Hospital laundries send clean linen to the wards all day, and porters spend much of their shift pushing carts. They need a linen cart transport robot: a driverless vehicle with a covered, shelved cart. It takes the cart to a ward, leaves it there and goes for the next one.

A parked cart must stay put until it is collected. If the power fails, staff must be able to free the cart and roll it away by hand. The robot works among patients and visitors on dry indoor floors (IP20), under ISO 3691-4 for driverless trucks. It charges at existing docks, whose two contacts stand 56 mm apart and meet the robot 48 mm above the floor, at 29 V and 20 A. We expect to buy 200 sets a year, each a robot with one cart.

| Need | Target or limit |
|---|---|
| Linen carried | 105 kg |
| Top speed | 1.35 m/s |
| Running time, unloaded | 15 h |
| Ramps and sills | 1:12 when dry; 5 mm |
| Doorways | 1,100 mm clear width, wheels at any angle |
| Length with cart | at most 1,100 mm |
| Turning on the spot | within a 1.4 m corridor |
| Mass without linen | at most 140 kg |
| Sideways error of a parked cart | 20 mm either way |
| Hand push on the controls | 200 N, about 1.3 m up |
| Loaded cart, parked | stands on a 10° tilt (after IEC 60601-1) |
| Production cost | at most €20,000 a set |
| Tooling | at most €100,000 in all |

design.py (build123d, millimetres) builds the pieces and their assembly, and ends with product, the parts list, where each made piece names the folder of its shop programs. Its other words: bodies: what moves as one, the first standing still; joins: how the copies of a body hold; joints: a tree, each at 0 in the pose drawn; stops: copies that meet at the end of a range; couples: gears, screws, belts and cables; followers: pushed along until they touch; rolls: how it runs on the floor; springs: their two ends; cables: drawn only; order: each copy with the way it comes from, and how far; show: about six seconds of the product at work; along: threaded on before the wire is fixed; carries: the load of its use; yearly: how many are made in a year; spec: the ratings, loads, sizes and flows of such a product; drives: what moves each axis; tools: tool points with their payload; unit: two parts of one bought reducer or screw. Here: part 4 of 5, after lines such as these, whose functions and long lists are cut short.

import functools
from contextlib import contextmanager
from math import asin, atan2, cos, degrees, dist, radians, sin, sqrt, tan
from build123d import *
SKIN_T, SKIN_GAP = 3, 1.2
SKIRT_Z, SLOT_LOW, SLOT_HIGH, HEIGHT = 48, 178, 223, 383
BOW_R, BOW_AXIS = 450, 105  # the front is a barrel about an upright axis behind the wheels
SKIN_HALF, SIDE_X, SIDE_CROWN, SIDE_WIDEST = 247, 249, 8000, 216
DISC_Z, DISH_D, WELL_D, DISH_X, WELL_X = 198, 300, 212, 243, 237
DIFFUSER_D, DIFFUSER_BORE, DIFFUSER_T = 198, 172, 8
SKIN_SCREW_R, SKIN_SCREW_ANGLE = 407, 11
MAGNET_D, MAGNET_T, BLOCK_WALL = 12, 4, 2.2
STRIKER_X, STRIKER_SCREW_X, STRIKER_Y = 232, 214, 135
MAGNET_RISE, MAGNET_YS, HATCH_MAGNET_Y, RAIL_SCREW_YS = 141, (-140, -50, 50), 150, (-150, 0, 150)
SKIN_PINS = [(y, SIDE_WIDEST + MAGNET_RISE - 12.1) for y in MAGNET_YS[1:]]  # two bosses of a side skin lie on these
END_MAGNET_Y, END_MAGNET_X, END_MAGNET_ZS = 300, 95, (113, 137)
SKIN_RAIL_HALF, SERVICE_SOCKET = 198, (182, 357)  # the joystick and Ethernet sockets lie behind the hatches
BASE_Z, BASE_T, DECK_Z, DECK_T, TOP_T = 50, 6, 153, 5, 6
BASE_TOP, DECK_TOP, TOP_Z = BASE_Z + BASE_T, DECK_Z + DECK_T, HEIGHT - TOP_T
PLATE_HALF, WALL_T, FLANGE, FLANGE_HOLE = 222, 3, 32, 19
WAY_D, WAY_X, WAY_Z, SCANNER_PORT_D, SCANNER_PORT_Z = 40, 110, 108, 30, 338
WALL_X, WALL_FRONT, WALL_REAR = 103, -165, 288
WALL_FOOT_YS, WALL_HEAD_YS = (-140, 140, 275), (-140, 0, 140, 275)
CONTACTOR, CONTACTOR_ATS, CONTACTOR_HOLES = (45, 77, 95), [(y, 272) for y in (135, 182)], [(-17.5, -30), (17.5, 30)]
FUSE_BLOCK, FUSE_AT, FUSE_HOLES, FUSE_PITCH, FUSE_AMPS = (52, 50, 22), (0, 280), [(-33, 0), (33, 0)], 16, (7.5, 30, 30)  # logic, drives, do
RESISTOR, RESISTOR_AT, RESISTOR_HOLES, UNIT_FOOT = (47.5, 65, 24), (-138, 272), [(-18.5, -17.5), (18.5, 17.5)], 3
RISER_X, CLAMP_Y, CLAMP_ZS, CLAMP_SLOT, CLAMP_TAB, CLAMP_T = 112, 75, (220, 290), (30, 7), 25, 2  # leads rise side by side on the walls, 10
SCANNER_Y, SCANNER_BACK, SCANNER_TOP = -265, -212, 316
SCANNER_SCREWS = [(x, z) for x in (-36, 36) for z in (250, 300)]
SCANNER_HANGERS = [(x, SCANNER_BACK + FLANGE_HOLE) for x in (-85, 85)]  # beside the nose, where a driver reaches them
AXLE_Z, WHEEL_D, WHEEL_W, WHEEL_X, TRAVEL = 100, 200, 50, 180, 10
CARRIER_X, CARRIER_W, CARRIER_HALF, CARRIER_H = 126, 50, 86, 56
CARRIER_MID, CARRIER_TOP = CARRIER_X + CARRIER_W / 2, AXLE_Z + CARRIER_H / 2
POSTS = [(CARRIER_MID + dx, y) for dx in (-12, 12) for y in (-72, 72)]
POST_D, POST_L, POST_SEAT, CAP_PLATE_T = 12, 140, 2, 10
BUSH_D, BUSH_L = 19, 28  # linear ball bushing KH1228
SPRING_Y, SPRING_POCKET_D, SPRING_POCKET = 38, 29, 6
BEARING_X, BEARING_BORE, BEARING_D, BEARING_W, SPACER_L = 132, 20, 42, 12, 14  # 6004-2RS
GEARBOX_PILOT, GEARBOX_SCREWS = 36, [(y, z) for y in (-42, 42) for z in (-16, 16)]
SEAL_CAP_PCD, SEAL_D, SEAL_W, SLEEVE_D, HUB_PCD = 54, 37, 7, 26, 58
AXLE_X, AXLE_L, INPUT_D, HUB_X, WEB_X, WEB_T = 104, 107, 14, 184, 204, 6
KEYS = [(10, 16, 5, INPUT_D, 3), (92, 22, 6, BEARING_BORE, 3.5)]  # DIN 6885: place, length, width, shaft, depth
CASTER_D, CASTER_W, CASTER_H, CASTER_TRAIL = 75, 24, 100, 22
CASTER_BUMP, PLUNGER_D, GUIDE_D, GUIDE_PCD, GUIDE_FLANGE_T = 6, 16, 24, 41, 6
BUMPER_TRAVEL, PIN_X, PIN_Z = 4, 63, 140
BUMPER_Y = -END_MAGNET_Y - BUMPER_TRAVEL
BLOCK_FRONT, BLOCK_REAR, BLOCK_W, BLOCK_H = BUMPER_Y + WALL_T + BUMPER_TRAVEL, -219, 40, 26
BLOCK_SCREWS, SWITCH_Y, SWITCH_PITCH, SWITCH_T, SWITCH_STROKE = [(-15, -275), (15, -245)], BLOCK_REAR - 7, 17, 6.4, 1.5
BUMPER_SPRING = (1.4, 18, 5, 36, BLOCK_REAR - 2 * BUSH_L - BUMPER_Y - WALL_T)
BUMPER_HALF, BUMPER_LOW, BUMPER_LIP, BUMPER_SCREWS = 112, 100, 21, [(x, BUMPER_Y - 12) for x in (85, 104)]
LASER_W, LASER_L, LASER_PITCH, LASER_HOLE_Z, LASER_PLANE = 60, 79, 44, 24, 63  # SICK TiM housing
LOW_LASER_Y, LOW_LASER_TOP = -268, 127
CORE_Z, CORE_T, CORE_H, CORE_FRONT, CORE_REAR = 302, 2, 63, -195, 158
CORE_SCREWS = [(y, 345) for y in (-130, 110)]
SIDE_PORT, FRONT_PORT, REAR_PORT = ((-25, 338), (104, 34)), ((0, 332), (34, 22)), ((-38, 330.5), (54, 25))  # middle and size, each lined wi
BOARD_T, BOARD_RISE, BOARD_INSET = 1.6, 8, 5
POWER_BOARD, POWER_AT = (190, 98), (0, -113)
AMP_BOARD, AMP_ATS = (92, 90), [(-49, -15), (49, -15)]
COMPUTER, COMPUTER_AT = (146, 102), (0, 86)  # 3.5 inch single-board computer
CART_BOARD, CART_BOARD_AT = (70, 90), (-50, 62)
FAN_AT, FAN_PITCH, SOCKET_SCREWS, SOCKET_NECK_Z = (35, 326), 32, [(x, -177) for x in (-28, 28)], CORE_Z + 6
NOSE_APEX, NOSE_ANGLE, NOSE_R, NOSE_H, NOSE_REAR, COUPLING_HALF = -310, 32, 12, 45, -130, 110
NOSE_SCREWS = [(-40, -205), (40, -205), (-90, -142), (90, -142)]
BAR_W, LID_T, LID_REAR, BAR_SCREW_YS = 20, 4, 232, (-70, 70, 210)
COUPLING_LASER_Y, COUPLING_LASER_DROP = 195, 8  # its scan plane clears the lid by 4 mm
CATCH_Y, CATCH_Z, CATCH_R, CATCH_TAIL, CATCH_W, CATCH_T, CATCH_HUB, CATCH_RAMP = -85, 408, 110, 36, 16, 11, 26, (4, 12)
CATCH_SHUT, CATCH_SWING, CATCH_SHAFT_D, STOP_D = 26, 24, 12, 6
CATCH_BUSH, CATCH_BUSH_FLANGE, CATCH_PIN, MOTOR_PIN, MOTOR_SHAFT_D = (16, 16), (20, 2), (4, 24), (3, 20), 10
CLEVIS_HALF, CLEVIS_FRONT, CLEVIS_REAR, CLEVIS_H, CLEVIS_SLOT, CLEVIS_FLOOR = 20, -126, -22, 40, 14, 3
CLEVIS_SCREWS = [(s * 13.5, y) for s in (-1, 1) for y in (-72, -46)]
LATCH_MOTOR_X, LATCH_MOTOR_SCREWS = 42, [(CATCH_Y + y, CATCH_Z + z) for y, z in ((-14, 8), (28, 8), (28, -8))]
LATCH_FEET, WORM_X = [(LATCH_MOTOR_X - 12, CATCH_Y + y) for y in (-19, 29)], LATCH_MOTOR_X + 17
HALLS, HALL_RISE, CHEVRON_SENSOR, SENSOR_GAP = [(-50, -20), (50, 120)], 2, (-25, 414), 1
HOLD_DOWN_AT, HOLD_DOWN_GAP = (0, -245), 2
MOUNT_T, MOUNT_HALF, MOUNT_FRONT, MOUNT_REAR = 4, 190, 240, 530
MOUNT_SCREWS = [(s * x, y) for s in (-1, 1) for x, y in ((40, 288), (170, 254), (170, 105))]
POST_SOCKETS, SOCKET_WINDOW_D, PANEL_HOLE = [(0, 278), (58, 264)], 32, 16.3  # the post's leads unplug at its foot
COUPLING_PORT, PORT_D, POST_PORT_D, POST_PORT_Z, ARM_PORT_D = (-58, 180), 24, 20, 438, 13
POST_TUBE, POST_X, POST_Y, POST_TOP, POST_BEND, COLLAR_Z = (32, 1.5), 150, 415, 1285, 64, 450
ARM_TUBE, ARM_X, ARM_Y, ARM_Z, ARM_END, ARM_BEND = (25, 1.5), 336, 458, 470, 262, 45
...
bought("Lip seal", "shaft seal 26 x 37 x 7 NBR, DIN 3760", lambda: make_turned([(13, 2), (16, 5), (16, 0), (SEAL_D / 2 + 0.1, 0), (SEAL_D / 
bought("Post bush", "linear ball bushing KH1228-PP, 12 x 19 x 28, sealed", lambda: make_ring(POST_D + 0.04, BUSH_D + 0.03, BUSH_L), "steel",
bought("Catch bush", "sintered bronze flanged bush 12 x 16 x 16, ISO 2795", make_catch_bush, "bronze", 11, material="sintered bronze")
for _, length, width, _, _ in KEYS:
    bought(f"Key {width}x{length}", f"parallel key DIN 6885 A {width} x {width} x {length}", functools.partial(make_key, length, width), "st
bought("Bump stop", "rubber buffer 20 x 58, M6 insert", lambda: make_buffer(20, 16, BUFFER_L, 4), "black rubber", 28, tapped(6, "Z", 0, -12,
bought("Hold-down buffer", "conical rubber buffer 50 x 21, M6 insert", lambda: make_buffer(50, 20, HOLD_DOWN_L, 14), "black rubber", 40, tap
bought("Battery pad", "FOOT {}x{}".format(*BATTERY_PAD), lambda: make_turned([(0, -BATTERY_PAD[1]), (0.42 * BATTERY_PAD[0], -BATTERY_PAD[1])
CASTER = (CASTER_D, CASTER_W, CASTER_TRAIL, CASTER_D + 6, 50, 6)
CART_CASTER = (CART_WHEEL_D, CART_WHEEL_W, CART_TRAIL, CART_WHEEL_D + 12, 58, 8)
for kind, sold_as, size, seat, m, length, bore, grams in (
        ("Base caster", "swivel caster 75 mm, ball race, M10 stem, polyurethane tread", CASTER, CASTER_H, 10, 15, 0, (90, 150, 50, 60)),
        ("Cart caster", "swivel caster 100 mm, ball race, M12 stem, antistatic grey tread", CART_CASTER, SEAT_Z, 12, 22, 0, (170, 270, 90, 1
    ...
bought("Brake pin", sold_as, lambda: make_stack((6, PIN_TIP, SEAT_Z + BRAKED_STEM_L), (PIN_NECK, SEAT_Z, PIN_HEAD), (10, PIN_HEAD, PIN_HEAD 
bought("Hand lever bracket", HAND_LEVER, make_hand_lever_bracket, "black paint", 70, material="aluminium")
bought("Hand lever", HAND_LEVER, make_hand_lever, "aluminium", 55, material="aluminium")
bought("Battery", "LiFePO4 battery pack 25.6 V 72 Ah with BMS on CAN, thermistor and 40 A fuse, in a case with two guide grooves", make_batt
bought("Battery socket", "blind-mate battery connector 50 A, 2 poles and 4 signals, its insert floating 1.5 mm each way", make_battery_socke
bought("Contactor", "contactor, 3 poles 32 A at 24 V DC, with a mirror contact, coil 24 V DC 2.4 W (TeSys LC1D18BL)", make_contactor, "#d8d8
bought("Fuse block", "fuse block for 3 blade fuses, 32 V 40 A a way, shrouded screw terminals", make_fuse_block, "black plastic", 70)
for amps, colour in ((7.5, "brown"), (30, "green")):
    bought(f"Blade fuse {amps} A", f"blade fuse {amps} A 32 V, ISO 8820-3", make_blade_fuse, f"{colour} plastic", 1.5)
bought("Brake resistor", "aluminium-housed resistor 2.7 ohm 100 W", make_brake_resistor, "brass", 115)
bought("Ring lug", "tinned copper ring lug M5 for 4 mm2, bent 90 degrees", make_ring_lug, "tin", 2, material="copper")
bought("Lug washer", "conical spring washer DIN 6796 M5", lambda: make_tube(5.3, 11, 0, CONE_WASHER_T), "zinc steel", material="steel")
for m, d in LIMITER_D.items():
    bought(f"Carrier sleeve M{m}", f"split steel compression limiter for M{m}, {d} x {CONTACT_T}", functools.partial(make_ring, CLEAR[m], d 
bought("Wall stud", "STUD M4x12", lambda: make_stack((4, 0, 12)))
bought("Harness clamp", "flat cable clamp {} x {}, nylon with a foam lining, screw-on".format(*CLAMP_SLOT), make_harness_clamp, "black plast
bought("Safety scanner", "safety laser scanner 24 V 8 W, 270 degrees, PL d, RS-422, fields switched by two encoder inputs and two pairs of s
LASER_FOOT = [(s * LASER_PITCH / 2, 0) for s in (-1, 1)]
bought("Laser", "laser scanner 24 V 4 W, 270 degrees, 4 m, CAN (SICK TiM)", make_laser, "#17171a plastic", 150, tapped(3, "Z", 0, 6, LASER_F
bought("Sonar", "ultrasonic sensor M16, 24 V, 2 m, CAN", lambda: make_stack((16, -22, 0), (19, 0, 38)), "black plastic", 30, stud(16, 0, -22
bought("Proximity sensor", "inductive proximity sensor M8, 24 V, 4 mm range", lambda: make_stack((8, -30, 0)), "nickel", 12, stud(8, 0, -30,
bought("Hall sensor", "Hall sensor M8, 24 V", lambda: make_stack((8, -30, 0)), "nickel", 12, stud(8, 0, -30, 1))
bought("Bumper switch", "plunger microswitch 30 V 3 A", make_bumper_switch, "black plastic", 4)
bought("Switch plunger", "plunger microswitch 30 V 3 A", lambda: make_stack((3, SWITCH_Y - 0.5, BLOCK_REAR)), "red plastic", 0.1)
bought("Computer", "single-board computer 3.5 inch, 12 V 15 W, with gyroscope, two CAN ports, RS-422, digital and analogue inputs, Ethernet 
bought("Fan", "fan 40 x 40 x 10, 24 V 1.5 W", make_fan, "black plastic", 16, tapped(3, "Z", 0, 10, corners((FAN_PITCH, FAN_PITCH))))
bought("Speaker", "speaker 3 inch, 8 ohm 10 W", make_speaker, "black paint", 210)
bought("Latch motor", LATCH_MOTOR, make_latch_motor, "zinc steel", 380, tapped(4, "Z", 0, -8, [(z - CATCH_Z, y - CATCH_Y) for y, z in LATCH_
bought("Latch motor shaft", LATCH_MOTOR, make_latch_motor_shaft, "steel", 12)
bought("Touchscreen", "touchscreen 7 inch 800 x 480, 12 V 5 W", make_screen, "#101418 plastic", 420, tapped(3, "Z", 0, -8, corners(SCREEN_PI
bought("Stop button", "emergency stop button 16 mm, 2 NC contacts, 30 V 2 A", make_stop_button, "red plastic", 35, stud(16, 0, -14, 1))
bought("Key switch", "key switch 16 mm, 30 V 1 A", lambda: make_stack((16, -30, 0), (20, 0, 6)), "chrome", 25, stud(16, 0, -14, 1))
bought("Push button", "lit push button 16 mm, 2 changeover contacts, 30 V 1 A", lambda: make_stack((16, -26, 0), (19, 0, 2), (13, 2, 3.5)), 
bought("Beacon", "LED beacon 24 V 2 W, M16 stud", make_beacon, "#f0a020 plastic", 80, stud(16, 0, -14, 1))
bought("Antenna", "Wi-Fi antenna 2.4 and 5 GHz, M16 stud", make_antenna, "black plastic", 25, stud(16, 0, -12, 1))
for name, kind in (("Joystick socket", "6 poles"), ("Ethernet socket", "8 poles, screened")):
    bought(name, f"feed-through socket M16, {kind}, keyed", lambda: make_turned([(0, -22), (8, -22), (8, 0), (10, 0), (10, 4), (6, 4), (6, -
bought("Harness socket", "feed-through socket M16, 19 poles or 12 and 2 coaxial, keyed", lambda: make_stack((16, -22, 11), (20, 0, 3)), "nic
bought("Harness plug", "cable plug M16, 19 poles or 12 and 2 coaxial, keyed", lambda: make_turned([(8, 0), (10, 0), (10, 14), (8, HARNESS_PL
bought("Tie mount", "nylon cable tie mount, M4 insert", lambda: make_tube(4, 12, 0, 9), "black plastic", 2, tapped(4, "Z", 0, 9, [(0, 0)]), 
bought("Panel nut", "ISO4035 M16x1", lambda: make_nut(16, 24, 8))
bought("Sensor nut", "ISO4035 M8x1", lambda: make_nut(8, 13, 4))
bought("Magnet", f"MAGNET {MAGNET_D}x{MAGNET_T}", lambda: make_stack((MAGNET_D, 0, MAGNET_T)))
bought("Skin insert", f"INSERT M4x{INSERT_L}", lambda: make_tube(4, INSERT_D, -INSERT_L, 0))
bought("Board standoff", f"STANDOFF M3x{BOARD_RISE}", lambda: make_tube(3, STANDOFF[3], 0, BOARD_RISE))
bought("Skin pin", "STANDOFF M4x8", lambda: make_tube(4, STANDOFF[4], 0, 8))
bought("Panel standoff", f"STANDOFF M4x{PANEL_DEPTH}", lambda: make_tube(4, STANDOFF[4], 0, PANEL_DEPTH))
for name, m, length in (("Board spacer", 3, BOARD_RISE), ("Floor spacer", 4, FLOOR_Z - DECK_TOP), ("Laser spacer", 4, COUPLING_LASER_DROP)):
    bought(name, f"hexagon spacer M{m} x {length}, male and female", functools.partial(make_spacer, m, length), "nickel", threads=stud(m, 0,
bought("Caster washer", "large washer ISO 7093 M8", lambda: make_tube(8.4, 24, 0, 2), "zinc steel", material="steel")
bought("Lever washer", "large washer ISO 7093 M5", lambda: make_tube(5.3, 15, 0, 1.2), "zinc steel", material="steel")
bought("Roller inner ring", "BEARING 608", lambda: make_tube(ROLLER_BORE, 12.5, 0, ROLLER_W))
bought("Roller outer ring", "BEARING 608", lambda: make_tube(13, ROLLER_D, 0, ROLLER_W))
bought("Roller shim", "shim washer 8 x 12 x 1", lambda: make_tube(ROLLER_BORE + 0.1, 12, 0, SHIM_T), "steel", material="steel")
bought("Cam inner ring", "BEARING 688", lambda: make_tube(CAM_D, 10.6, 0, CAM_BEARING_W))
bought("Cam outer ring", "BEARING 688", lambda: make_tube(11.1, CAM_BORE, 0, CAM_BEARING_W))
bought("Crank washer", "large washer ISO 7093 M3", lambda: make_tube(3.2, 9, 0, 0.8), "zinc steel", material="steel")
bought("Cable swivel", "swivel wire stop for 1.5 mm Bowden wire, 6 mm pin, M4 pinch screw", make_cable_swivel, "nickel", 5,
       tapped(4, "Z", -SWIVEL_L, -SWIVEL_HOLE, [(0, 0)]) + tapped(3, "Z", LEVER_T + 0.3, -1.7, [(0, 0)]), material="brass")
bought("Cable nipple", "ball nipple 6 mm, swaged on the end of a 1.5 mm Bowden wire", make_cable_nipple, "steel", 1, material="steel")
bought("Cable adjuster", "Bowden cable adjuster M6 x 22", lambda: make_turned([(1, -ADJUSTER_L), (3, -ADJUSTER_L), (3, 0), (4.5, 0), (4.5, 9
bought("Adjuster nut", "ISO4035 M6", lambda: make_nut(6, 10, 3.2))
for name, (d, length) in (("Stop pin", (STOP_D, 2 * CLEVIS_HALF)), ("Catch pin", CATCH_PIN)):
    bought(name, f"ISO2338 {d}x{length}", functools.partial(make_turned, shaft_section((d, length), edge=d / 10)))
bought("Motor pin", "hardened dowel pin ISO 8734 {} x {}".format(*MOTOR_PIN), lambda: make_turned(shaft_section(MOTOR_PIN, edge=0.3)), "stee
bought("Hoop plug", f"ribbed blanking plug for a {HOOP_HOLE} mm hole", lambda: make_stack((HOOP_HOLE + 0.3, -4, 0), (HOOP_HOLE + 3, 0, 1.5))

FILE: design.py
bought("Tube cap", "ribbed tube plug 32 mm", lambda: make_turned([(0, 2), (14, 2), (16, 0), (14.4, 0), (14.4, -9), (13.6, -10), (11, -10), (11, 0), (0, 0)]), "white rubber", 4, material="TPE")
bought("Binding", "binding tape 28 mm with a coil zip, polyester", make_binding, "black fabric", 45, material="fabric")

# ---------------------------------------------------------------- order of assembly

HERE = Location()


def seen(way):
    """A direction of the frame that is being built in, in the robot's axes."""
    return [round(v, 4) for v in (Location((0, 0, 0), FRAMES[-1].orientation) * Pos(*way)).position]


def spot_of(x, y, z):
    return [round(v, 3) for v in (FRAMES[-1] * Pos(x, y, z)).position]


def copy(piece, place, body):
    PLACES.setdefault(piece, []).append(FRAMES[-1] * place)
    name = f"{piece}-{len(PLACES[piece])}"
    BODIES.setdefault(body, []).append(name)
    return name


def step(names, way, travel):
    STEPS[-1].append({"put": names, "from": seen(way), "travel": travel} if STEPS[-1] else {"put": names})
    return names


def fit(piece, places=HERE, body="base", way=UP, travel=60, **joins):
    """One step: copies of a piece come from a way, and are joined as the keywords say."""
    names = step([copy(piece, place, body) for place in (places if isinstance(places, list) else [places])], way, travel)
    JOINS.extend([name, other, how] for how, others in joins.items() for other in ([others] if isinstance(others, str) else others) for name in names)
    return names if isinstance(places, list) else names[0]


def fit_unit(parts, way, travel):
    return step([copy(*part) for part in parts], way, travel)


def on(way, level, spots):
    return [facing(point(axis_of(way), level, spot), way) for spot in spots]


def screws(kind, m, length, way, level, spots, body="base", travel=0, patch=True):
    """Screws whose heads bear at a level and look along a way. They are bought with a nylon locking patch (DIN 267-28), unless they go into a lock nut or a plastic piece, or cut their own thread."""
    standard = {"Cap": "ISO4762", "Button": "ISO7380", "Countersunk": "ISO10642", "Set": "ISO4026", "Tapping": "TAPPING"}[kind]
    size = f"{'M' * (kind != 'Tapping')}{m}x{length}"
    sold_as = f"{standard} {size}" + " with nylon thread lock patch" * (patch and kind != "Tapping")
    return fit(bought(f"{kind} screw {size}", sold_as, functools.partial(make_screw, standard, m, length)), on(way, level, spots), body, way, travel or length + 6)


def clinch_nuts(m, way, level, spots, sheet, body="base"):
    return fit(bought(f"Clinch nut M{m}", f"CLINCH M{m}", functools.partial(make_clinch_nut, m)), on(way, level, spots), body, way, 6, press=sheet)


def lock_nuts(m, way, level, spots, body="base"):
    size = {3: (5.5, 4), 4: (7, 5), 8: (13, 9.2)}[m]
    return fit(bought(f"Lock nut M{m}", f"ISO10511 M{m}", functools.partial(make_nut, m, *size)), on(way, level, spots), body, way, 14)


def rivet_nuts(m, way, level, spots, tube, body="base"):
    hole, flange, height, length = RIVET_NUT[m]
    section = [(m / 2, -length), (hole / 2 + 0.02, -length), (hole / 2 + 0.02, 0), (flange / 2, 0), (flange / 2, height), (m / 2, height)]
    name = bought(f"Rivet nut M{m}", f"blind rivet nut M{m}, knurled", functools.partial(make_turned, section), "zinc steel", threads=tapped(m, "Z", height, -length, [(0, 0)]), material="steel")
    return fit(name, on(way, level, spots), body, way, length + 3, press=tube)


def grommets(hole, sheet, way, level, spots, holder):
    """Rubber grommets pushed into a sheet whose far face lies at that level."""
    name = bought(f"Grommet {hole}x{sheet}", f"cable grommet for a {hole} mm hole in {sheet} mm sheet", functools.partial(make_grommet, hole, sheet), "black rubber", material="rubber")
    return fit(name, on(way, level, spots), way=way, travel=sheet + 4, snap=holder)


def on_wall(way, level, spot, turn=0):
    """A place on an upright sheet: z along the way, y up."""
    return Location(Plane(point(axis_of(way), level, spot), x_dir=Vector(UP).cross(Vector(way)), z_dir=way)) * Rot(0, 0, turn)


def edge_guard(piece, port, sheet, way, level, holder):
    """A rubber strip round the edge of a port, in a sheet whose far face lies at that level."""
    middle, size = port
    bought(piece, f"edge grommet strip for {sheet} mm sheet, EPDM, cut to length", functools.partial(make_edge_guard, size, sheet), "black rubber", material="rubber EPDM")
    fit(piece, on_wall(way, level, middle), way=way, travel=sheet + 4, snap=holder)


def cable_bushes(hole, depth, way, level, spots, tubes, body="base"):
    """Rubber bushes that line the cable holes in round tubes."""
    r = hole / 2 + 0.15
    section = [(r - 1.3, -depth), (r, -depth), (r, 0), (r + 1.5, 0), (r + 1.5, 1.5), (r - 1.3, 1.5)]
    name = bought(f"Cable bush {hole:g}", f"rubber cable bush for a {hole:g} mm hole", functools.partial(make_turned, section), "black rubber", material="rubber")
    JOINS.extend([bush, tube, "press"] for bush, tube in zip(fit(name, on(way, level, spots), body, way, depth + 2), tubes))


@contextmanager
def group(name, way=UP, travel=150):
    """What is built aside first, and then put in as one."""
    STEPS.append([])
    yield
    steps = STEPS.pop()
    first = not STEPS[-1]
    STEPS[-1] += steps if first else [{"group": name, "steps": steps}, {"put": ["@" + name], "from": seen(way), "travel": travel}]


@contextmanager
def frame(place):
    FRAMES.append(FRAMES[-1] * place)
    yield
    FRAMES.pop()


def joint(name, kind, parent, at, axis, **more):
    JOINTS.append({"name": name, "type": kind, "on": parent, "moves": name, "at": spot_of(*at), "axis": list(axis), **more})


def stop(name, at, *between):
    STOPS.append({"joint": name, "at": at, "between": list(between)})


def spring(name, start, end):
    SPRINGS.append({"copy": name, "from": [start[0], spot_of(*start[1])], "to": [end[0], spot_of(*end[1])]})


def magnets(way, level, spots, holder):
    """Magnets glued into a block, flush with its face at that level; the way is out of the face."""
    return fit("Magnet", on(way, level - sum(way) * MAGNET_T, spots), way=way, travel=8, glue=holder)


def cling(names, steel):
    JOINS.extend([name, steel, "magnet"] for name in names)


def caster(kind, name, size, parent, pin=False):
    d, _, trail = size[:3]
    hub = facing((0, -trail, d / 2), RIGHT)
    parts = [(kind + " stem", HERE, parent), (kind + " fork", HERE, name + " swivel"), (kind + " centre", hub, name + " wheel"), (kind + " tyre", hub, name + " wheel")]
    names = fit_unit(parts + [("Brake pin", HERE, name + " brake")] * pin, DOWN, 30)
    joint(name + " swivel", "hinge", parent, (0, 0, size[3] + 7), UP)
    joint(name + " wheel", "hinge", name + " swivel", (0, -trail, d / 2), RIGHT)
    WHEELS.append([name + " wheel", names[3]])
    return names


def along_axle(x):
    return Location(Plane((x, 0, AXLE_Z), x_dir=UP, z_dir=RIGHT))


def fit_drive(side):
    lift, wheel, rotor = f"{side} suspension", f"{side} wheel", f"{side} rotor"
    fit("Guide post", [Pos(x, y, BASE_TOP - POST_SEAT) for x, y in POSTS])
    screws("Button", 6, 16, DOWN, BASE_Z, FIXED_POSTS)
    pads = fit("Droop pad", [Pos(x, y, BASE_TOP) for x, y in POSTS], travel=POST_L, glue="Base plate-1")
    with group(f"{side} drive", UP, 160):
        carrier = fit("Drive carrier", Pos(CARRIER_X, 0, AXLE_Z), lift)
        for way, level in ((UP, CARRIER_TOP - BUSH_L), (DOWN, CARRIER_TOP - CARRIER_H + BUSH_L)):
            fit("Post bush", on(way, level, POSTS), lift, way, BUSH_L + 5, press=carrier)
        bearing = lambda x: fit_unit([("Bearing inner ring", along_axle(x), wheel), ("Bearing outer ring", along_axle(x), lift)], RIGHT, 90)
        key = lambda k: fit(f"Key {KEYS[k][2]}x{KEYS[k][1]}", along_axle(AXLE_X + KEYS[k][0]) * Pos(KEYS[k][3] / 2 - KEYS[k][4], 0, 0), wheel, UP, 8, press=axle)
        rings = [bearing(BEARING_X)]
        axle = fit("Axle", along_axle(AXLE_X), wheel, LEFT, 100)
        key(0)
        fit("Axle sleeve", along_axle(BEARING_X + BEARING_W), wheel, RIGHT, 80)
        fit("Bearing spacer", along_axle(BEARING_X + BEARING_W), lift, RIGHT, 80)
        rings.append(bearing(BEARING_X + BEARING_W + SPACER_L))
        for inner, outer in rings:
            JOINS.extend([[inner, axle, "press"], [outer, carrier, "press"]])
        outboard = BEARING_X + 2 * BEARING_W + SPACER_L
        fit("Axle sleeve", along_axle(outboard), wheel, RIGHT, 50)
        cap = fit("Seal cap", along_axle(outboard), lift, RIGHT, 50)
        face = outboard + SEAL_CAP_SPIGOT + 5
        screws("Cap", 4, 12, RIGHT, face, bolt_circle(SEAL_CAP_PCD, 4, 45, (0, AXLE_Z)), lift)
        fit("Lip seal", along_axle(face - SEAL_W), lift, RIGHT, 45, press=cap)
        key(1)
        fit("Wheel hub", along_axle(HUB_X), wheel, RIGHT, 35)
        fit("Hub washer", along_axle(WEB_X + 8), wheel, RIGHT, 10)
        screws("Cap", 8, 20, RIGHT, WEB_X + 12, [(0, AXLE_Z)], wheel)
        turning = {"Gearbox output": wheel, "Gearbox sun": rotor, "Motor rotor": rotor, "Brake disc": rotor, "Encoder disc": rotor}
        fit_unit([(part, along_axle(0), turning.get(part, lift)) for part in PIECES if PIECES[part].get("bought") == GEARMOTOR], LEFT, 30)
        screws("Cap", 5, 16, LEFT, CARRIER_X - 7, [(y, AXLE_Z + z) for y, z in GEARBOX_SCREWS], lift)
        tyre, _ = fit_unit([(part, along_axle(WHEEL_X + WHEEL_W / 2), wheel) for part in ("Drive tyre", "Drive rim")], RIGHT, 55)
        screws("Cap", 6, 14, RIGHT, WEB_X + WEB_T, bolt_circle(HUB_PCD, 4, 45, (0, AXLE_Z)), wheel)
    screws("Button", 6, 16, DOWN, BASE_Z, FLOATING_POSTS)
    seat, top = CARRIER_TOP - SPRING_POCKET, BASE_TOP + POST_L
    for y in (-SPRING_Y, SPRING_Y):
        spring(fit("Drive spring", Pos(CARRIER_MID, y, seat), travel=90), (lift, (CARRIER_MID, y, seat)), ("base", (CARRIER_MID, y, top + SPRING_POCKET)))
    with group(f"{side} suspension cap", UP, 80):
        fit("Suspension cap", Pos(CARRIER_MID, 0, top))
        buffer = fit("Bump stop", Pos(CARRIER_MID, 0, top), way=DOWN, travel=10)
        screws("Cap", 6, 20, UP, top + CAP_PLATE_T, [(CARRIER_MID, 0)])
    screws("Cap", 6, 20, UP, top + CAP_PLATE_T, POSTS)
    joint(lift, "slide", "base", (CARRIER_MID, 0, AXLE_Z), UP, range=[-TRAVEL, TRAVEL])  # it droops into dips of the floor
    stop(lift, -TRAVEL, carrier, pads[0])
    stop(lift, TRAVEL, carrier, buffer)
    joint(wheel, "hinge", lift, (BEARING_X + BEARING_W, 0, AXLE_Z), RIGHT)
    joint(rotor, "hinge", lift, (56, 0, AXLE_Z), RIGHT)
    WHEELS.append([wheel, tyre])

def fit_sprung_caster(name):
    body, seat = name + " spring", DECK_Z - GUIDE_FLANGE_T
    guide = fit("Caster guide", Pos(0, 0, GUIDE_Z), way=DOWN, travel=20)
    screws("Cap", 4, 10, DOWN, seat, bolt_circle(GUIDE_PCD, 3, 90))
    spring(fit(f"{name.split()[0].capitalize()} caster spring", Pos(0, 0, CASTER_H + 4), way=DOWN, travel=45), (body, (0, 0, CASTER_H + 4)), ("base", (0, 0, seat)))
    with group(name, DOWN, 70):
        plunger = fit("Caster plunger", Pos(0, 0, CASTER_H), body)
        with frame(Rot(0, 0, 180)):
            caster("Base caster", name, CASTER, body)
    washer = fit("Caster washer", Pos(0, 0, CASTER_H + PLUNGER_L), body, travel=10)
    screws("Button", 8, 12, UP, CASTER_H + PLUNGER_L + 2, [(0, 0)], body)
    joint(body, "slide", "base", (0, 0, seat), UP, range=[0, CASTER_BUMP])
    stop(body, 0, washer, guide)
    stop(body, CASTER_BUMP, plunger, guide)


def laser_at(origin, axis, back):
    return Location(Plane(origin, x_dir=Vector(back).cross(Vector(axis)), z_dir=axis))


def fit_bumper():
    with group("bumper", FRONT, 110):
        bumper = fit("Bumper frame", body="bumper")
        web, xs = BUMPER_Y + WALL_T, [(s * PIN_X, PIN_Z) for s in (-1, 1)]
        fit("Laser", laser_at((0, LOW_LASER_Y, LOW_LASER_TOP), DOWN, BACK), "bumper", DOWN, 30)
        screws("Button", 3, 8, UP, LOW_LASER_TOP + WALL_T, TONGUE_SCREWS, "bumper")
        fit("Low laser guard", body="bumper", way=BACK, travel=80)
        screws("Button", 3, 6, BACK, LOW_LASER_Y + LASER_W / 2 + 2, [(x, LOW_LASER_TOP - LASER_HOLE_Z) for x, _ in LASER_FOOT], "bumper")
        fit("Bumper pin", on(BACK, web, xs), "bumper", BACK, 20)
        screws("Button", 5, 12, FRONT, BUMPER_Y, xs, "bumper")
        for x, z in xs:
            spring(fit("Bumper spring", facing((x, web, z), BACK), way=BACK, travel=PIN_L + 5), ("bumper", (x, web, z)), ("base", (x, web + BUMPER_SPRING[4], z)))
            with group(f"bumper guide {'left' if x < 0 else 'right'}", BACK, PIN_L + 5):
                guide = fit("Bumper guide", Pos(x, 0, z))
                for k in (2, 1):
                    fit("Post bush", facing((x, BLOCK_REAR - k * BUSH_L, z), BACK), way=BACK, travel=k * BUSH_L + 5, press=guide)
                for way in (LEFT, RIGHT):
                    at, name = (x + way[0] * (BLOCK_W + SWITCH_T) / 2, 0, z), f"bumper switch {len(FOLLOWERS) + 1}"
                    _, plunger = fit_unit([("Bumper switch", Pos(at), "base"), ("Switch plunger", facing(at, BACK), name)], way, 10)
                    joint(name, "slide", "base", (at[0], SWITCH_Y, z), BACK, range=[0, SWITCH_STROKE])  # held in by the bar, it springs out when the bumper is hit
                    FOLLOWERS.append({"joint": name, "between": [plunger, "Switch bar-1"], "toward": 1})
                    screws("Cap", 2.5, 12, way, x + way[0] * (BLOCK_W / 2 + SWITCH_T), [(SWITCH_Y, z + s * SWITCH_PITCH / 2) for s in (-1, 1)])
        bar = fit("Switch bar", Location(Plane((0, BLOCK_REAR, PIN_Z), x_dir=RIGHT, z_dir=BACK)), "bumper", BACK, 15)
        screws("Button", 5, 12, BACK, BLOCK_REAR + WALL_T, xs, "bumper")
    screws("Button", 4, 16, UP, DECK_TOP, BLOCK_SPOTS)  # in clearance holes, so that the pins line up the guides
    joint("bumper", "slide", "base", (0, BLOCK_REAR - BUSH_L, PIN_Z), BACK, range=[0, BUMPER_TRAVEL])
    stop("bumper", 0, bar, guide)
    stop("bumper", BUMPER_TRAVEL, bumper, guide)


def fit_core():
    floor, boards = CORE_Z + CORE_T, CORE_Z + BOARD_RISE
    with group("core", UP, 90):
        case = fit("Core case")
        fit("Board standoff", on(UP, CORE_Z, CORE_STANDOFFS), way=DOWN, travel=12, press=case)
        for way in (LEFT, RIGHT):
            clinch_nuts(5, way, -way[0] * (WALL_X - CORE_T), CORE_SCREWS, case)
        clinch_nuts(4, BACK, CORE_FRONT + CORE_T, LID_SCREWS, case)
        clinch_nuts(4, FRONT, CORE_REAR - CORE_T, LID_SCREWS, case)
        edge_guard("Front edge guard", FRONT_PORT, CORE_T, FRONT, CORE_FRONT + CORE_T, case)
        edge_guard("Rear edge guard", REAR_PORT, CORE_T, BACK, CORE_REAR - CORE_T, case)
        fit("Battery socket", way=DOWN, travel=15)
        screws("Button", 4, 10, UP, floor, SOCKET_SCREWS)
        fit("Fan", Location(Plane((FAN_AT[0], CORE_REAR - CORE_T, FAN_AT[1]), x_dir=RIGHT, z_dir=FRONT)))
        screws("Button", 3, 8, BACK, CORE_REAR, FAN_SCREWS)
        fit("Power board", Pos(*POWER_AT, boards))
        fit("Amplifier board", [Pos(*at, boards) for at in AMP_ATS])
        fit("Computer", Pos(*COMPUTER_AT, boards))
        screws("Button", 3, 6, UP, boards + BOARD_T, CORE_STANDOFFS)
    for way in (LEFT, RIGHT):
        screws("Button", 5, 8, way, way[0] * (WALL_X + WALL_T), CORE_SCREWS)
        edge_guard("Side edge guard", SIDE_PORT, CORE_T + WALL_T, way, way[0] * (WALL_X - CORE_T), case)
        face = way[0] * (WALL_X + WALL_T)
        fit("Harness clamp", [on_wall(way, face, (e * CLAMP_Y, z), 90 - 90 * e * way[0]) for e in (-1, 1) for z in CLAMP_ZS], way=way, travel=130)
        lock_nuts(4, way, face + way[0] * CLAMP_T, CLAMP_STUDS)
    # All leads are plugged into the open core now; those for the top plate, the skins and the post hang out of its windows, with a plug at their far end.
    fit("Core lid", travel=40)
    screws("Button", 4, 8, FRONT, CORE_FRONT - CORE_T, LID_SCREWS)
    screws("Button", 4, 8, BACK, CORE_REAR + CORE_T, LID_SCREWS)


def fit_switchgear():
    face = WALL_X + WALL_T
    fit("Contactor", [on_wall(RIGHT, face, spot) for spot in CONTACTOR_ATS], way=RIGHT, travel=15)
    holder = fit("Fuse block", on_wall(RIGHT, face, FUSE_AT), way=RIGHT, travel=15)
    fit("Brake resistor", on_wall(RIGHT, face, RESISTOR_AT), way=RIGHT, travel=15)
    lock_nuts(4, RIGHT, face + UNIT_FOOT, UNIT_STUDS)
    for k, amps in enumerate(FUSE_AMPS):
        fit(f"Blade fuse {amps} A", on_wall(RIGHT, face + FUSE_BLOCK[2], (FUSE_AT[0] + (k - 1) * FUSE_PITCH, FUSE_AT[1])), way=RIGHT, travel=10, press=holder)


def along_catch(x, way=RIGHT):
    return Location(Plane((x, CATCH_Y, CATCH_Z), x_dir=UP, z_dir=way))


def fit_latch():
    raised = Pos(0, CATCH_Y, CATCH_Z) * Rot(CATCH_SHUT, 0, 0)
    on_axis = lambda x: Location(Plane((x, 0, 0), x_dir=BACK, z_dir=RIGHT))
    with group("latch", UP, 50):
        clevis = fit("Latch clevis")
        for way in (LEFT, RIGHT):
            fit("Catch bush", along_catch(way[0] * CLEVIS_HALF, way), way=way, travel=20, press=clevis)
        pins = fit("Stop pin", on(RIGHT, -CLEVIS_HALF, CATCH_STOPS), way=RIGHT, travel=45, press=clevis)
        catch = fit("Catch", raised * on_axis(-CATCH_T / 2), "latch", travel=40)
        with frame(raised):
            fit("Catch shaft", on_axis(-BUSH_FACE), "latch", RIGHT, 60)
            fit("Catch pin", Pos(0, 0, -CATCH_PIN[1] / 2), "latch", travel=35, press=catch)
        fit("Proximity sensor", on(RIGHT, -CATCH_T / 2 - SENSOR_GAP, CATCH_SENSORS), way=LEFT, travel=20)
        fit("Sensor nut", on(LEFT, -CLEVIS_HALF, CATCH_SENSORS), way=LEFT, travel=20)
    screws("Countersunk", 5, 12, DOWN, TOP_Z, CLEVIS_SCREWS)
    with group("latch drive", RIGHT, 30):
        fit("Latch motor bracket")
        fit_unit([("Latch motor", along_catch(LATCH_MOTOR_X, LEFT), "base"), ("Latch motor shaft", raised * Location(Plane((LATCH_MOTOR_X, 0, 0), x_dir=FRONT, z_dir=LEFT)), "latch")], RIGHT, 25)
        screws("Button", 4, 8, LEFT, LATCH_MOTOR_X - 2, LATCH_MOTOR_SCREWS)
        with frame(raised):
            coupler = fit("Oldham coupler", on_axis(COUPLER_X), "latch", LEFT, 20)
            fit("Motor pin", Pos(MOTOR_PIN_X, 0, -MOTOR_PIN[1] / 2), "latch", travel=25, press=coupler)
    screws("Button", 4, 8, UP, HEIGHT + 2, LATCH_FEET)
    joint("latch", "hinge", "base", (0, CATCH_Y, CATCH_Z), LEFT, range=[0, CATCH_SWING])
    stop("latch", 0, catch, pins[0])
    stop("latch", CATCH_SWING, catch, pins[1])


def fit_top():
    with group("top", UP, 230):
        grommets(PORT_D, TOP_T, UP, TOP_Z, [COUPLING_PORT], fit("Top plate", Pos(0, 0, TOP_Z)))
        panel_parts("Harness socket", UP, HEIGHT, POST_SOCKETS, TOP_T)
        for turn, socket, end in ((0, "Ethernet socket", 1), (180, "Joystick socket", -1)):
            with frame(Rot(0, 0, turn)):
                with group(f"{'left' if turn else 'right'} skin rail", DOWN, 10):
                    rail = fit("Skin rail")
                    fit("Skin pin", on(RIGHT, STRIKER_X - 2, SKIN_PINS), way=LEFT, travel=10, press=rail)
                    panel_parts(socket, RIGHT, STRIKER_X, [(end * SERVICE_SOCKET[0], SERVICE_SOCKET[1])])
                screws("Button", 4, 8, DOWN, TOP_Z - 2, [(STRIKER_SCREW_X, y) for y in RAIL_SCREW_YS])
        fit("Coupling nose", Pos(0, 0, HEIGHT))
        screws("Countersunk", 5, 20, DOWN, TOP_Z, NOSE_SCREWS)
        with group("scanner", DOWN, 30):
            bracket = fit("Scanner bracket")
            clinch_nuts(5, DOWN, TOP_Z - WALL_T, SCANNER_HANGERS, bracket)
            grommets(SCANNER_PORT_D, WALL_T, BACK, SCANNER_BACK, [(0, SCANNER_PORT_Z)], bracket)
            fit("Safety scanner", way=FRONT, travel=20)
            screws("Button", 5, 10, BACK, SCANNER_BACK + WALL_T, SCANNER_SCREWS)
        screws("Countersunk", 5, 12, UP, HEIGHT, SCANNER_HANGERS)
        fit_latch()
        spots = corners(CART_BOARD, CART_BOARD_AT, BOARD_INSET)
        fit("Board spacer", on(UP, HEIGHT, spots), travel=10)
        fit("Cart board", Pos(*CART_BOARD_AT, HEIGHT + BOARD_RISE))
        screws("Button", 3, 6, UP, HEIGHT + BOARD_RISE + BOARD_T, spots)
        seat = TOP_Z - COUPLING_LASER_DROP
        fit("Laser spacer", on(DOWN, TOP_Z, LASER_HANGERS), way=DOWN, travel=10)
        with group("coupling laser", DOWN, 90):
            fit("Coupling laser bracket")
            fit("Laser", Pos(0, COUPLING_LASER_Y, seat))
            screws("Button", 3, 6, DOWN, seat - 2, [(x, COUPLING_LASER_Y) for x, _ in LASER_FOOT])
        screws("Button", 4, 8, DOWN, seat - 2, LASER_HANGERS)
    screws("Countersunk", 5, 12, UP, HEIGHT, [(s * WALL_SCREW_X, y) for s in (-1, 1) for y in WALL_HEAD_YS])


def fit_coupling_cover():
    """It closes over the cart board once the leads from the core and the post's lasers are plugged in."""
    with frame(BAR_PLACE), group("right guide bar", UP, 60):
        fit("Guide bar", Pos(0, 0, HEIGHT + BAR_H / 2))
        fit("Proximity sensor", on(RIGHT, COUPLING_HALF - 0.5, [CHEVRON_SENSOR]), way=RIGHT, travel=35)
        fit("Sensor nut", on(LEFT, COUPLING_HALF - BAR_W, [CHEVRON_SENSOR]), way=LEFT, travel=12)
    fit("Guide bar", Pos(0, 0, HEIGHT + BAR_H / 2) * Rot(0, 180, 0) * BAR_PLACE)
    with group("coupling lid", UP, 60):
        fit("Coupling lid", Pos(0, 0, HEIGHT + BAR_H))
        fit("Hall sensor", on(UP, HEIGHT + NOSE_H + HALL_RISE, HALLS), travel=35)
        fit("Sensor nut", on(DOWN, HEIGHT + BAR_H, HALLS), way=DOWN, travel=25)
    screws("Countersunk", 5, 50, UP, HEIGHT + NOSE_H, BAR_SPOTS)


def screw_blocks(skin):
    for angle in (-SKIN_SCREW_ANGLE, SKIN_SCREW_ANGLE):
        with frame(Pos(0, BOW_AXIS) * Rot(0, 0, angle) * Pos(0, -BOW_AXIS)):
            holder = fit("Skin screw block", way=BACK, travel=30, glue=skin)
            fit("Skin insert", Pos(0, BOW_AXIS - SKIN_SCREW_R, TOP_Z), travel=15, press=holder)


def end_blocks(skin):
    for name, x in (("Right end block", END_MAGNET_X), ("Left end block", -END_MAGNET_X)):
        holder = fit(name, way=BACK, travel=30, glue=skin)
        cling(magnets(BACK, -END_MAGNET_Y, [(x, z) for z in END_MAGNET_ZS], holder), "Rear bracket-1")


def fit_side_skin(side, s):
    out, inward, number = (s, 0, 0), (-s, 0, 0), 1 + (s < 0)
    upright = lambda x: Location(Plane((s * x, 0, DISC_Z), x_dir=(0, s, 0), z_dir=out))
    rail = f"Skin rail-{number}"
    with group(f"{side.lower()} side skin", out, 60):
        skin = fit(f"{side} side skin")
        for y, high in (*((y, 1) for y in MAGNET_YS), (-STRIKER_Y, -1), (STRIKER_Y, -1)):
            place = Pos(0, y, SIDE_WIDEST) * Rot(90 - 90 * high, 0, 90 - 90 * s) * Pos(0, 0, -SIDE_WIDEST)
            holder = fit("Side magnet block", place, way=inward, travel=20, glue=skin)
            cling(magnets(inward, s * STRIKER_X, [(y, SIDE_WIDEST + high * MAGNET_RISE)], holder), rail if high > 0 else f"Skin striker-{2 * number - (y * s < 0)}")
        fit("Light ring board", upright(WELL_X), way=out, travel=20)
        screws("Button", 3, 10, inward, s * (WELL_X - SKIN_T), RING_SCREWS, patch=False)
        lock_nuts(3, out, s * (WELL_X + BOARD_T), RING_SCREWS)
        with group(f"{side.lower()} light disc", out, 20):
            diffuser = fit("Light diffuser", upright(WELL_X))
            fit("Light cap", upright(WELL_X + DIFFUSER_T), way=out, travel=20, glue=diffuser)
        screws("Button", 3, 10, inward, s * (WELL_X - SKIN_T), DIFFUSER_SCREWS, patch=False)
    with group(f"{side.lower()} hatch", out, 30):
        cling(magnets(inward, s * STRIKER_X, [(HATCH_MAGNET_Y, SIDE_WIDEST + MAGNET_RISE)], fit(f"{side} hatch")), rail)


def fit_skins():
    with group("upper front skin", FRONT, 160):
        screw_blocks(fit("Upper front skin"))
    screws("Countersunk", 4, 12, UP, HEIGHT, SKIN_SCREWS, patch=False)
    with frame(Pos(0, -BUMPER_TRAVEL)), group("bumper skin", FRONT, 130):
        skin = fit("Bumper skin", body="bumper")
        for piece in ("Cutout rim", "Right bumper block", "Left bumper block"):
            fit(piece, body="bumper", way=BACK, travel=30, glue=skin)
    screws("Tapping", 4.2, 16, DOWN, BUMPER_LOW, [(s * x, y) for s in (-1, 1) for x, y in BUMPER_SCREWS], "bumper")
    with frame(Rot(0, 0, 180)):
        with group("lower rear skin", FRONT, 130):
            end_blocks(fit("Lower rear skin"))
        with group("upper rear skin", FRONT, 160):
            screw_blocks(fit("Upper rear skin"))
        screws("Countersunk", 4, 12, UP, HEIGHT, SKIN_SCREWS, patch=False)
    fit_side_skin("Right", 1)
    fit_side_skin("Left", -1)


def panel_parts(piece, way, level, spots, sheet=PANEL_T):
    fit(piece, on(way, level, spots), way=way, travel=40)
    inward = tuple(-v for v in way)
    fit("Panel nut", on(inward, level - sum(way) * sheet, spots), way=inward, travel=35)


def fit_post():
    upright = lambda y: Location(Plane((0, y, 0), x_dir=LEFT, z_dir=BACK))
    across = lambda spots: [(-x, z) for x, z in spots]
    face = PANEL_Y + PANEL_DEPTH + PANEL_T
    with group("post", UP, 250):
        mount = fit("Post mount")
        collars = fit("Post collar", [Pos(s * POST_X, POST_Y, COLLAR_Z) * Rot(0, 0, 90 - 90 * s) for s in (1, -1)], travel=30, weld=mount)  # MIG fillets
        post = fit("Post", travel=90, weld=[mount, *collars])
        arm = fit("Cross arm", way=UP, travel=1100, weld=mount)
        grommets(PORT_D, MOUNT_T, UP, HEIGHT, [REAR_LASER_PORT], mount)
        with frame(POST_PORT):
            cable_bushes(POST_PORT_D, 6, LEFT, 0, [(0, 0)], [post])
        cable_bushes(ARM_PORT_D, 4, DOWN, ARM_Z - ARM_TUBE[0] / 2, [(0, ARM_Y)], [arm])
        cable_bushes(ARM_TUBE[0] - 2 * ARM_TUBE[1], 6, DOWN, ARM_END, [(s * ARM_X, ARM_LEG_Y) for s in (-1, 1)], [arm, arm])
        for side, s in (("Right", 1), ("Left", -1)):
            bolts = [(s * ARM_X, z) for z in GUARD_BOLT_ZS]
            rivet_nuts(5, FRONT, ARM_LEG_Y - ARM_TUBE[0] / 2, bolts, arm)
            fit(f"{side} laser guard", guard_lean(s), way=FRONT, travel=80)
            screws("Button", 5, 12, FRONT, GUARD_Y, bolts)
            with frame(guard_lean(s) * guard_leg(s)):
                fit("Laser", laser_at((s * (GUARD_X + GUARD_T), SIDE_LASER_Y, SIDE_LASER_Z), (s, 0, 0), BACK), way=BACK, travel=70)
                screws("Button", 3, 6, (-s, 0, 0), s * GUARD_X, [(SIDE_LASER_Y, SIDE_LASER_Z + z) for z, _ in LASER_FOOT])
        fit("Laser", laser_at((0, REAR_LASER_Y, HEIGHT), DOWN, FRONT), way=DOWN, travel=20)
        screws("Button", 3, 8, UP, MOUNT_TOP, [(x, REAR_LASER_Y) for x, _ in LASER_FOOT])
        rivet_nuts(6, BACK, POST_BACK, PANEL_BOLTS, post)
        with group("panel housing", BACK, 40):
            housing = fit("Panel housing", upright(PANEL_Y))
            fit("Panel standoff", on(BACK, PANEL_Y, FACE_SCREWS), way=FRONT, travel=65, press=housing)
            panel_parts("Antenna", UP, PANEL_HIGH, [(s * ANTENNA_X, PANEL_MID) for s in (-1, 1)])
            panel_parts("Beacon", UP, PANEL_HIGH, [(0, PANEL_MID)])
        screws("Button", 6, 14, BACK, PANEL_Y + PANEL_T, PANEL_BOLTS)
        cable_bushes(POST_PORT_D, 6, BACK, PANEL_Y + PANEL_T, [(0, POST_TOP)], [housing])
        with group("panel face", BACK, 50):
            fit("Panel face", upright(face - PANEL_T))
            fit("Touchscreen", upright(face - PANEL_T) * Pos(*SCREEN_AT), way=FRONT, travel=10)
            screws("Button", 3, 8, BACK, face, across(corners(SCREEN_PITCH, SCREEN_AT)))
            for piece, spots in (("Stop button", [STOP_AT]), ("Key switch", [KEY_AT]), ("Push button", BUTTONS)):
                panel_parts(piece, BACK, face, across(spots))
        screws("Button", 4, 8, BACK, face, FACE_SCREWS)
    screws("Button", 6, 12, UP, MOUNT_TOP, MOUNT_SCREWS)
    fit("Harness plug", on(UP, HEIGHT + 3, POST_SOCKETS), travel=15)


def fit_cart_frame():
    """The weldment: MIG fillets in a jig, powder coated afterwards."""
    plate = fit("Cart coupling plate", body="cart")
    for piece in ("Right chevron", "Left chevron"):
        fit(piece, HERE, "cart", DOWN, 20, weld=plate)
    fit("Latch keeper", HERE, "cart", DOWN, 20, weld=plate)
    fit("Lever bracket", HERE, "cart", UP, 20, weld=plate)
    middle = RAIL_TOP - FRONT_RAIL[1] / 2
    front = fit("Front rail", Pos(0, FRONT_RAIL_Y, middle), "cart", FRONT, 20, weld=plate)
    rear = fit("Rear rail", Pos(0, REAR_POST_Y, REAR_RAIL_TOP - REAR_RAIL[1] / 2), "cart", BACK, 20, weld=plate)
    for side, s in (("Right", 1), ("Left", -1)):
        x, out = s * CART_X, (s, 0, 0)
        cap = fit("Rail cap", Location(Plane((s * (RAIL_HALF - RAIL_CAP_T), FRONT_RAIL_Y, middle), x_dir=BACK, z_dir=out)), "cart", out, 10, weld=front)
        stub = fit("Rail stub", Location(Plane((s * RAIL_HALF, STUB_Y, STUB_Z), x_dir=(0, *polar(1, STUB_TILT)), z_dir=out)), "cart", out, 10, weld=cap)
        with group(f"{side.lower()} side frame", out, 60):
            low = fit(f"{side} low tube", Pos(x, 0, LOW_Z), "cart")
            fit("Tube end", Location(Plane((x, LOW_FRONT + TUBE_END_SPIGOT, LOW_Z), x_dir=RIGHT, z_dir=FRONT)), "cart", FRONT, 25, weld=low)
            fit("Caster arm" if s > 0 else "Left caster arm", Location(Plane((x + s * COPE, REAR_STEM[1], LOW_Z), x_dir=(0, s, 0), z_dir=out)), "cart", out, 20, weld=low)
            fit("Cam boss", on_wall(out, s * CAM_BEARING_XS[0], (CAM_Y, CAM_Z)), "cart", (-s, 0, 0), 15, weld=low)
            strut = fit("Cart strut", Pos(x, 0, 0), "cart", weld=[low, stub])
            upright = fit("Cart upright", Pos(x, REAR_POST_Y, 0), "cart", weld=[low, rear])
            for y, tube in ((FRONT_POST_Y, strut), (REAR_POST_Y, upright)):
                fit("Post plug", Pos(x, y, POST_END - PLUG_HEAD - 15), "cart", travel=25, weld=tube)
            with frame(Pos(x, REAR_POST_Y, SHEATH_TAB_Z) * Rot(0, 0, degrees(atan2(SHEATH_AT[1] - REAR_POST_Y, s * SHEATH_AT[0] - x)))):
                fit("Sheath tab", HERE, "cart", RIGHT, 10, weld=upright)
    for side, s in (("Right", 1), ("Left", -1)):
        fit("Tube cap", facing((s * CART_X, LOW_REAR, LOW_Z), BACK), "cart", BACK, 20, press=f"{side} low tube-1")
    fit("Magnet", on(DOWN, CART_PLATE_Z, HALLS), "cart", DOWN, 10, glue=plate)
    # The cart's weight holds the nose down through this buffer when the robot pushes hard, so that it doesn't rear
    fit("Hold-down buffer", Pos(*HOLD_DOWN_AT, CART_PLATE_Z), "cart", DOWN, 10)
    screws("Button", 6, 12, UP, CART_PLATE_Z + CART_PLATE_T, [HOLD_DOWN_AT], "cart")

def fit_brake_lever():
    across = lambda x, spot, way=RIGHT: Location(Plane((x, *spot), x_dir=BACK, z_dir=way))
    studs = fit("Lever stud", [across(STUD_X, spot) for spot in (LEVER_AT, LEVER_STOP)], "cart", LEFT, 10)
    screws("Button", 6, 12, RIGHT, STUD_X + STUD_L + CART_PLATE_T, [LEVER_AT, LEVER_STOP], "cart")
    with group("brake lever", LEFT, 40):
        lever = fit("Brake lever", across(LEVER_X, LEVER_AT), "brake lever")
        bars = [across(LEVER_MID, LEVER_AT) * Pos(*eye) * Rot(0, 0, turn + LEVER_SWING / 2) for eye, turn in ((CABLE_EYE, 180), (HAND_CABLE_EYE, 0))]
        fit("Cable bar", bars, "brake lever", LEFT, 20, weld=lever)
        fit("Roller shim", across(ROLLER_W / 2, ROLLER_AT), "brake lever", LEFT, 10)
        _, roller = fit_unit([("Roller inner ring", across(-ROLLER_W / 2, ROLLER_AT), "brake lever"), ("Roller outer ring", across(-ROLLER_W / 2, ROLLER_AT), "brake roller")], LEFT, 10)
        fit("Roller shim", across(-LEVER_X, ROLLER_AT), "brake lever", LEFT, 10)
        screws("Cap", 8, 25, LEFT, -LEVER_X, [ROLLER_AT], "brake lever", patch=False)
        lock_nuts(8, RIGHT, LEVER_X + LEVER_T, [ROLLER_AT], "brake lever")
    fit("Lever washer", across(STUD_X, LEVER_AT, LEFT), "cart", LEFT, 10)
    screws("Button", 5, 8, LEFT, STUD_X - 1.2, [LEVER_AT], "cart")
    seats = [bar * Pos(NIPPLE_OUT, 0, s * ADJUSTER_PITCH / 2) for bar, s in ((bars[0], -1), (bars[0], 1), (bars[1], 1))]
    fit("Cable nipple", seats[:2], "brake lever", FRONT, 10)
    joint("brake lever", "hinge", "cart", (LEVER_MID, *LEVER_AT), LEFT, range=[0, LEVER_SWING])
    joint("brake roller", "hinge", "brake lever", (0, *ROLLER_AT), RIGHT)
    stop("brake lever", LEVER_SWING, lever, studs[1])
    FOLLOWERS.append({"joint": "brake lever", "between": [roller, "Catch-1"], "toward": 1})  # the casters' springs pull it down through the cables
    return seats[2]


def fit_adjuster(name, way, tab, spot):
    """The stop of a cable's sheath, between two nuts on a tab whose outer face lies at that level."""
    inward, sign = tuple(-v for v in way), sum(way)
    with group(f"{name} adjuster", way, 20):
        fit("Cable adjuster", on(way, tab + sign * ADJUSTER_OUT, [spot]), "cart")
        fit("Adjuster nut", on(way, tab, [spot]), "cart", inward, 20)
    fit("Adjuster nut", on(inward, tab - sign * CART_PLATE_T, [spot]), "cart", inward, 14)


def fit_braked_caster(name, s):
    cam, out, inward = f"{name} cam", (s, 0, 0), (-s, 0, 0)
    along = lambda x: Location(Plane((s * x, CAM_Y, CAM_Z), x_dir=(0, *polar(1, CAM_SWING / 2)), z_dir=out))
    with frame(Pos(s * REAR_STEM[0], REAR_STEM[1])):
        pin = caster("Braked caster", name, CART_CASTER, "cart", pin=True)[-1]
        joint(f"{name} brake", "slide", "cart", (0, 0, SEAT_Z), DOWN, range=[0, BRAKE_LIFT])

    def bearing(x):
        inner, _ = fit_unit([("Cam inner ring", along(x), cam), ("Cam outer ring", along(x), "cart")], inward, CAM_L)
        JOINS.append([inner, shaft, "press"])

    def retain(way, x, spot, length):
        fit("Crank washer", on(way, s * x, [spot]), cam, way, 5)
        screws("Button", 3, length, way, s * x + way[0] * 0.8, [spot], cam)

    with group(cam, inward, 80):
        shaft = fit("Brake cam shaft", along(CAM_X), cam)
        bearing(CAM_BEARING_XS[1])
        fit("Cam spacer", along(CAM_BEARING_XS[0] + CAM_BEARING_W), "cart", inward, CAM_L)
        bearing(CAM_BEARING_XS[0])
        with group(f"{name} crank", inward, 10):
            fit("Brake crank", along(CRANK_X), cam)
            fit("Cable swivel", on_wall(out, s * CRANK_X, SWIVEL_AT), cam, inward, 10)
            retain(out, CRANK_X + LEVER_T + 0.3, SWIVEL_AT, 6)
        retain(inward, CRANK_X, (CAM_Y, CAM_Z), 8)
    screws("Set", 4, 10, BACK, CAM_Y + CAM_GROOVE[2] / 2 + 10, [(s * CAM_SCREW_X, CAM_Z)], "cart")
    fit_adjuster(name, UP, SHEATH_TAB_Z + CART_PLATE_T, (s * SHEATH_AT[0], SHEATH_AT[1]))
    screws("Set", 4, 6, inward, s * (SHEATH_AT[0] - WIRE_D / 2 - 6), [SWIVEL_AT], cam)  # it pinches the wire
    joint(cam, "hinge", "cart", (s * CAM_SCREW_X, CAM_Y, CAM_Z), LEFT, range=[0, CAM_SWING])
    FOLLOWERS.append({"joint": f"{name} brake", "between": [pin, shaft], "toward": 1})  # the caster's own spring holds the pin's head on the eccentric


def fit_cart():
    with group("cart", UP, 1400):
        fit_cart_frame()
        hand_seat = fit_brake_lever()
        fit("Cart deck", body="cart", travel=110)
        for y, top in ((FRONT_RAIL_Y, RAIL_TOP), (REAR_POST_Y, REAR_RAIL_TOP)):
            screws("Tapping", 4.2, 9.5, UP, top + CART_DECK_T, [(x, y) for x in DECK_SCREW_XS], "cart")
        for name, spot in zip(("left cable", "right cable"), ADJUSTERS):
            fit_adjuster(name, BACK, LEVER_TABS[1], spot)
        fit_adjuster("hand cable", FRONT, LEVER_TABS[0], HAND_ADJUSTER)
        for side, s in (("right", 1), ("left", -1)):
            with frame(Pos(s * CART_X, FRONT_STEM_Y)):
                caster("Cart caster", f"cart front {side}", CART_CASTER, "cart")
            fit_braked_caster(f"cart rear {side}", s)
        with group("rack", UP, 60):
            fit("Rack bar", Pos(CART_X, 0, POST_END + RACK_BAR[0] / 2), "cart")
            hoops = [fit("Rack hoop", Pos(0, y, 0) * Rot(0, 0, turn), "cart", weld=["Rack bar-1", "Rack bar-2"]) for y, turn in zip(HOOP_YS, (0, 180))]
            fit("Rack bar", Pos(-CART_X, 0, POST_END + RACK_BAR[0] / 2), "cart", DOWN, 20)
        screws("Cap", 6, 14, UP, POST_END + RACK_BAR[1], [(s * CART_X, y) for s in (-1, 1) for y in (FRONT_POST_Y, REAR_POST_Y)], "cart", 45)
        walls = [(way, y + way[1] * HOOP_TUBE[0] / 2) for y, way in zip(HOOP_YS, (BACK, FRONT))]
        for (way, wall), hoop in zip(walls, hoops):
            rivet_nuts(6, way, wall, [(s * HOOP_X, z - SHELF_BOLT) for s in (-1, 1) for z in SHELF_ZS], hoop, "cart")
        for z in SHELF_ZS:
            fit("Shelf", Pos(0, 0, z) * Rot(0, 180, 0), "cart", RIGHT, 760)
            for way, wall in walls:
                screws("Button", 6, 14, way, wall + way[1] * (RIVET_NUT[6][2] + SHELF_T), [(s * HOOP_X, z - SHELF_BOLT) for s in (-1, 1)], "cart")
                STEPS[-1][-1] = {"put": STEPS[-1][-1]["put"], "path": [[0, 20 * way[1], 0], [0, 0, -18], [-760, 0, 0]]}  # in under the shelf's lip
        fit("Hoop plug", on(*walls[0], [(-HOOP_X, z) for z in HAND_BOLT_ZS]), "cart", BACK, 10, press=hoops[0])
        bolts = [(HOOP_X, z) for z in HAND_BOLT_ZS]
        rivet_nuts(6, *walls[1], bolts, hoops[1], "cart")
        fit_unit([("Hand lever bracket", HERE, "cart"), ("Hand lever", HERE, "hand lever")], FRONT, 30)
        screws("Button", 6, 14, FRONT, HAND_Y - 4, bolts, "cart")
        joint("hand lever", "hinge", "cart", (HAND_PIVOT[0], HAND_Y + 6, HAND_PIVOT[1]), FRONT, range=[0, HAND_SWING])  # about 35 N on it frees the parked cart
    fit("Cable nipple", hand_seat, "brake lever", BACK, 10)  # the hand lever's wire is threaded and set once the cart stands latched, before the cover goes on
    apron = fit("Cover apron", body="cart", way=FRONT, travel=50)
    with group("cover", UP, 1160):
        band = fit("Cover band", body="cart", rests=["Rack hoop-1", "Rack hoop-2"])
        for piece, y, way, x_dir in (("Cover panel", COVER_FRONT, FRONT, RIGHT), ("Rear cover panel", COVER_REAR, BACK, LEFT)):
            flat = Location(Plane((0, y, 0), x_dir=x_dir, z_dir=way))
            panel = fit(piece, flat * Pos(0, 0, -CLOTH), "cart", way, 20, sew=[band] + [apron] * (way == FRONT))
            fit("Binding", flat, "cart", way, 30, sew=panel)
    joint("cart", "slide", "base", (0, 0, CHEVRON_LOW + 12), FRONT, range=[0, 600], comes_out=True, after={"latch": CATCH_SWING})
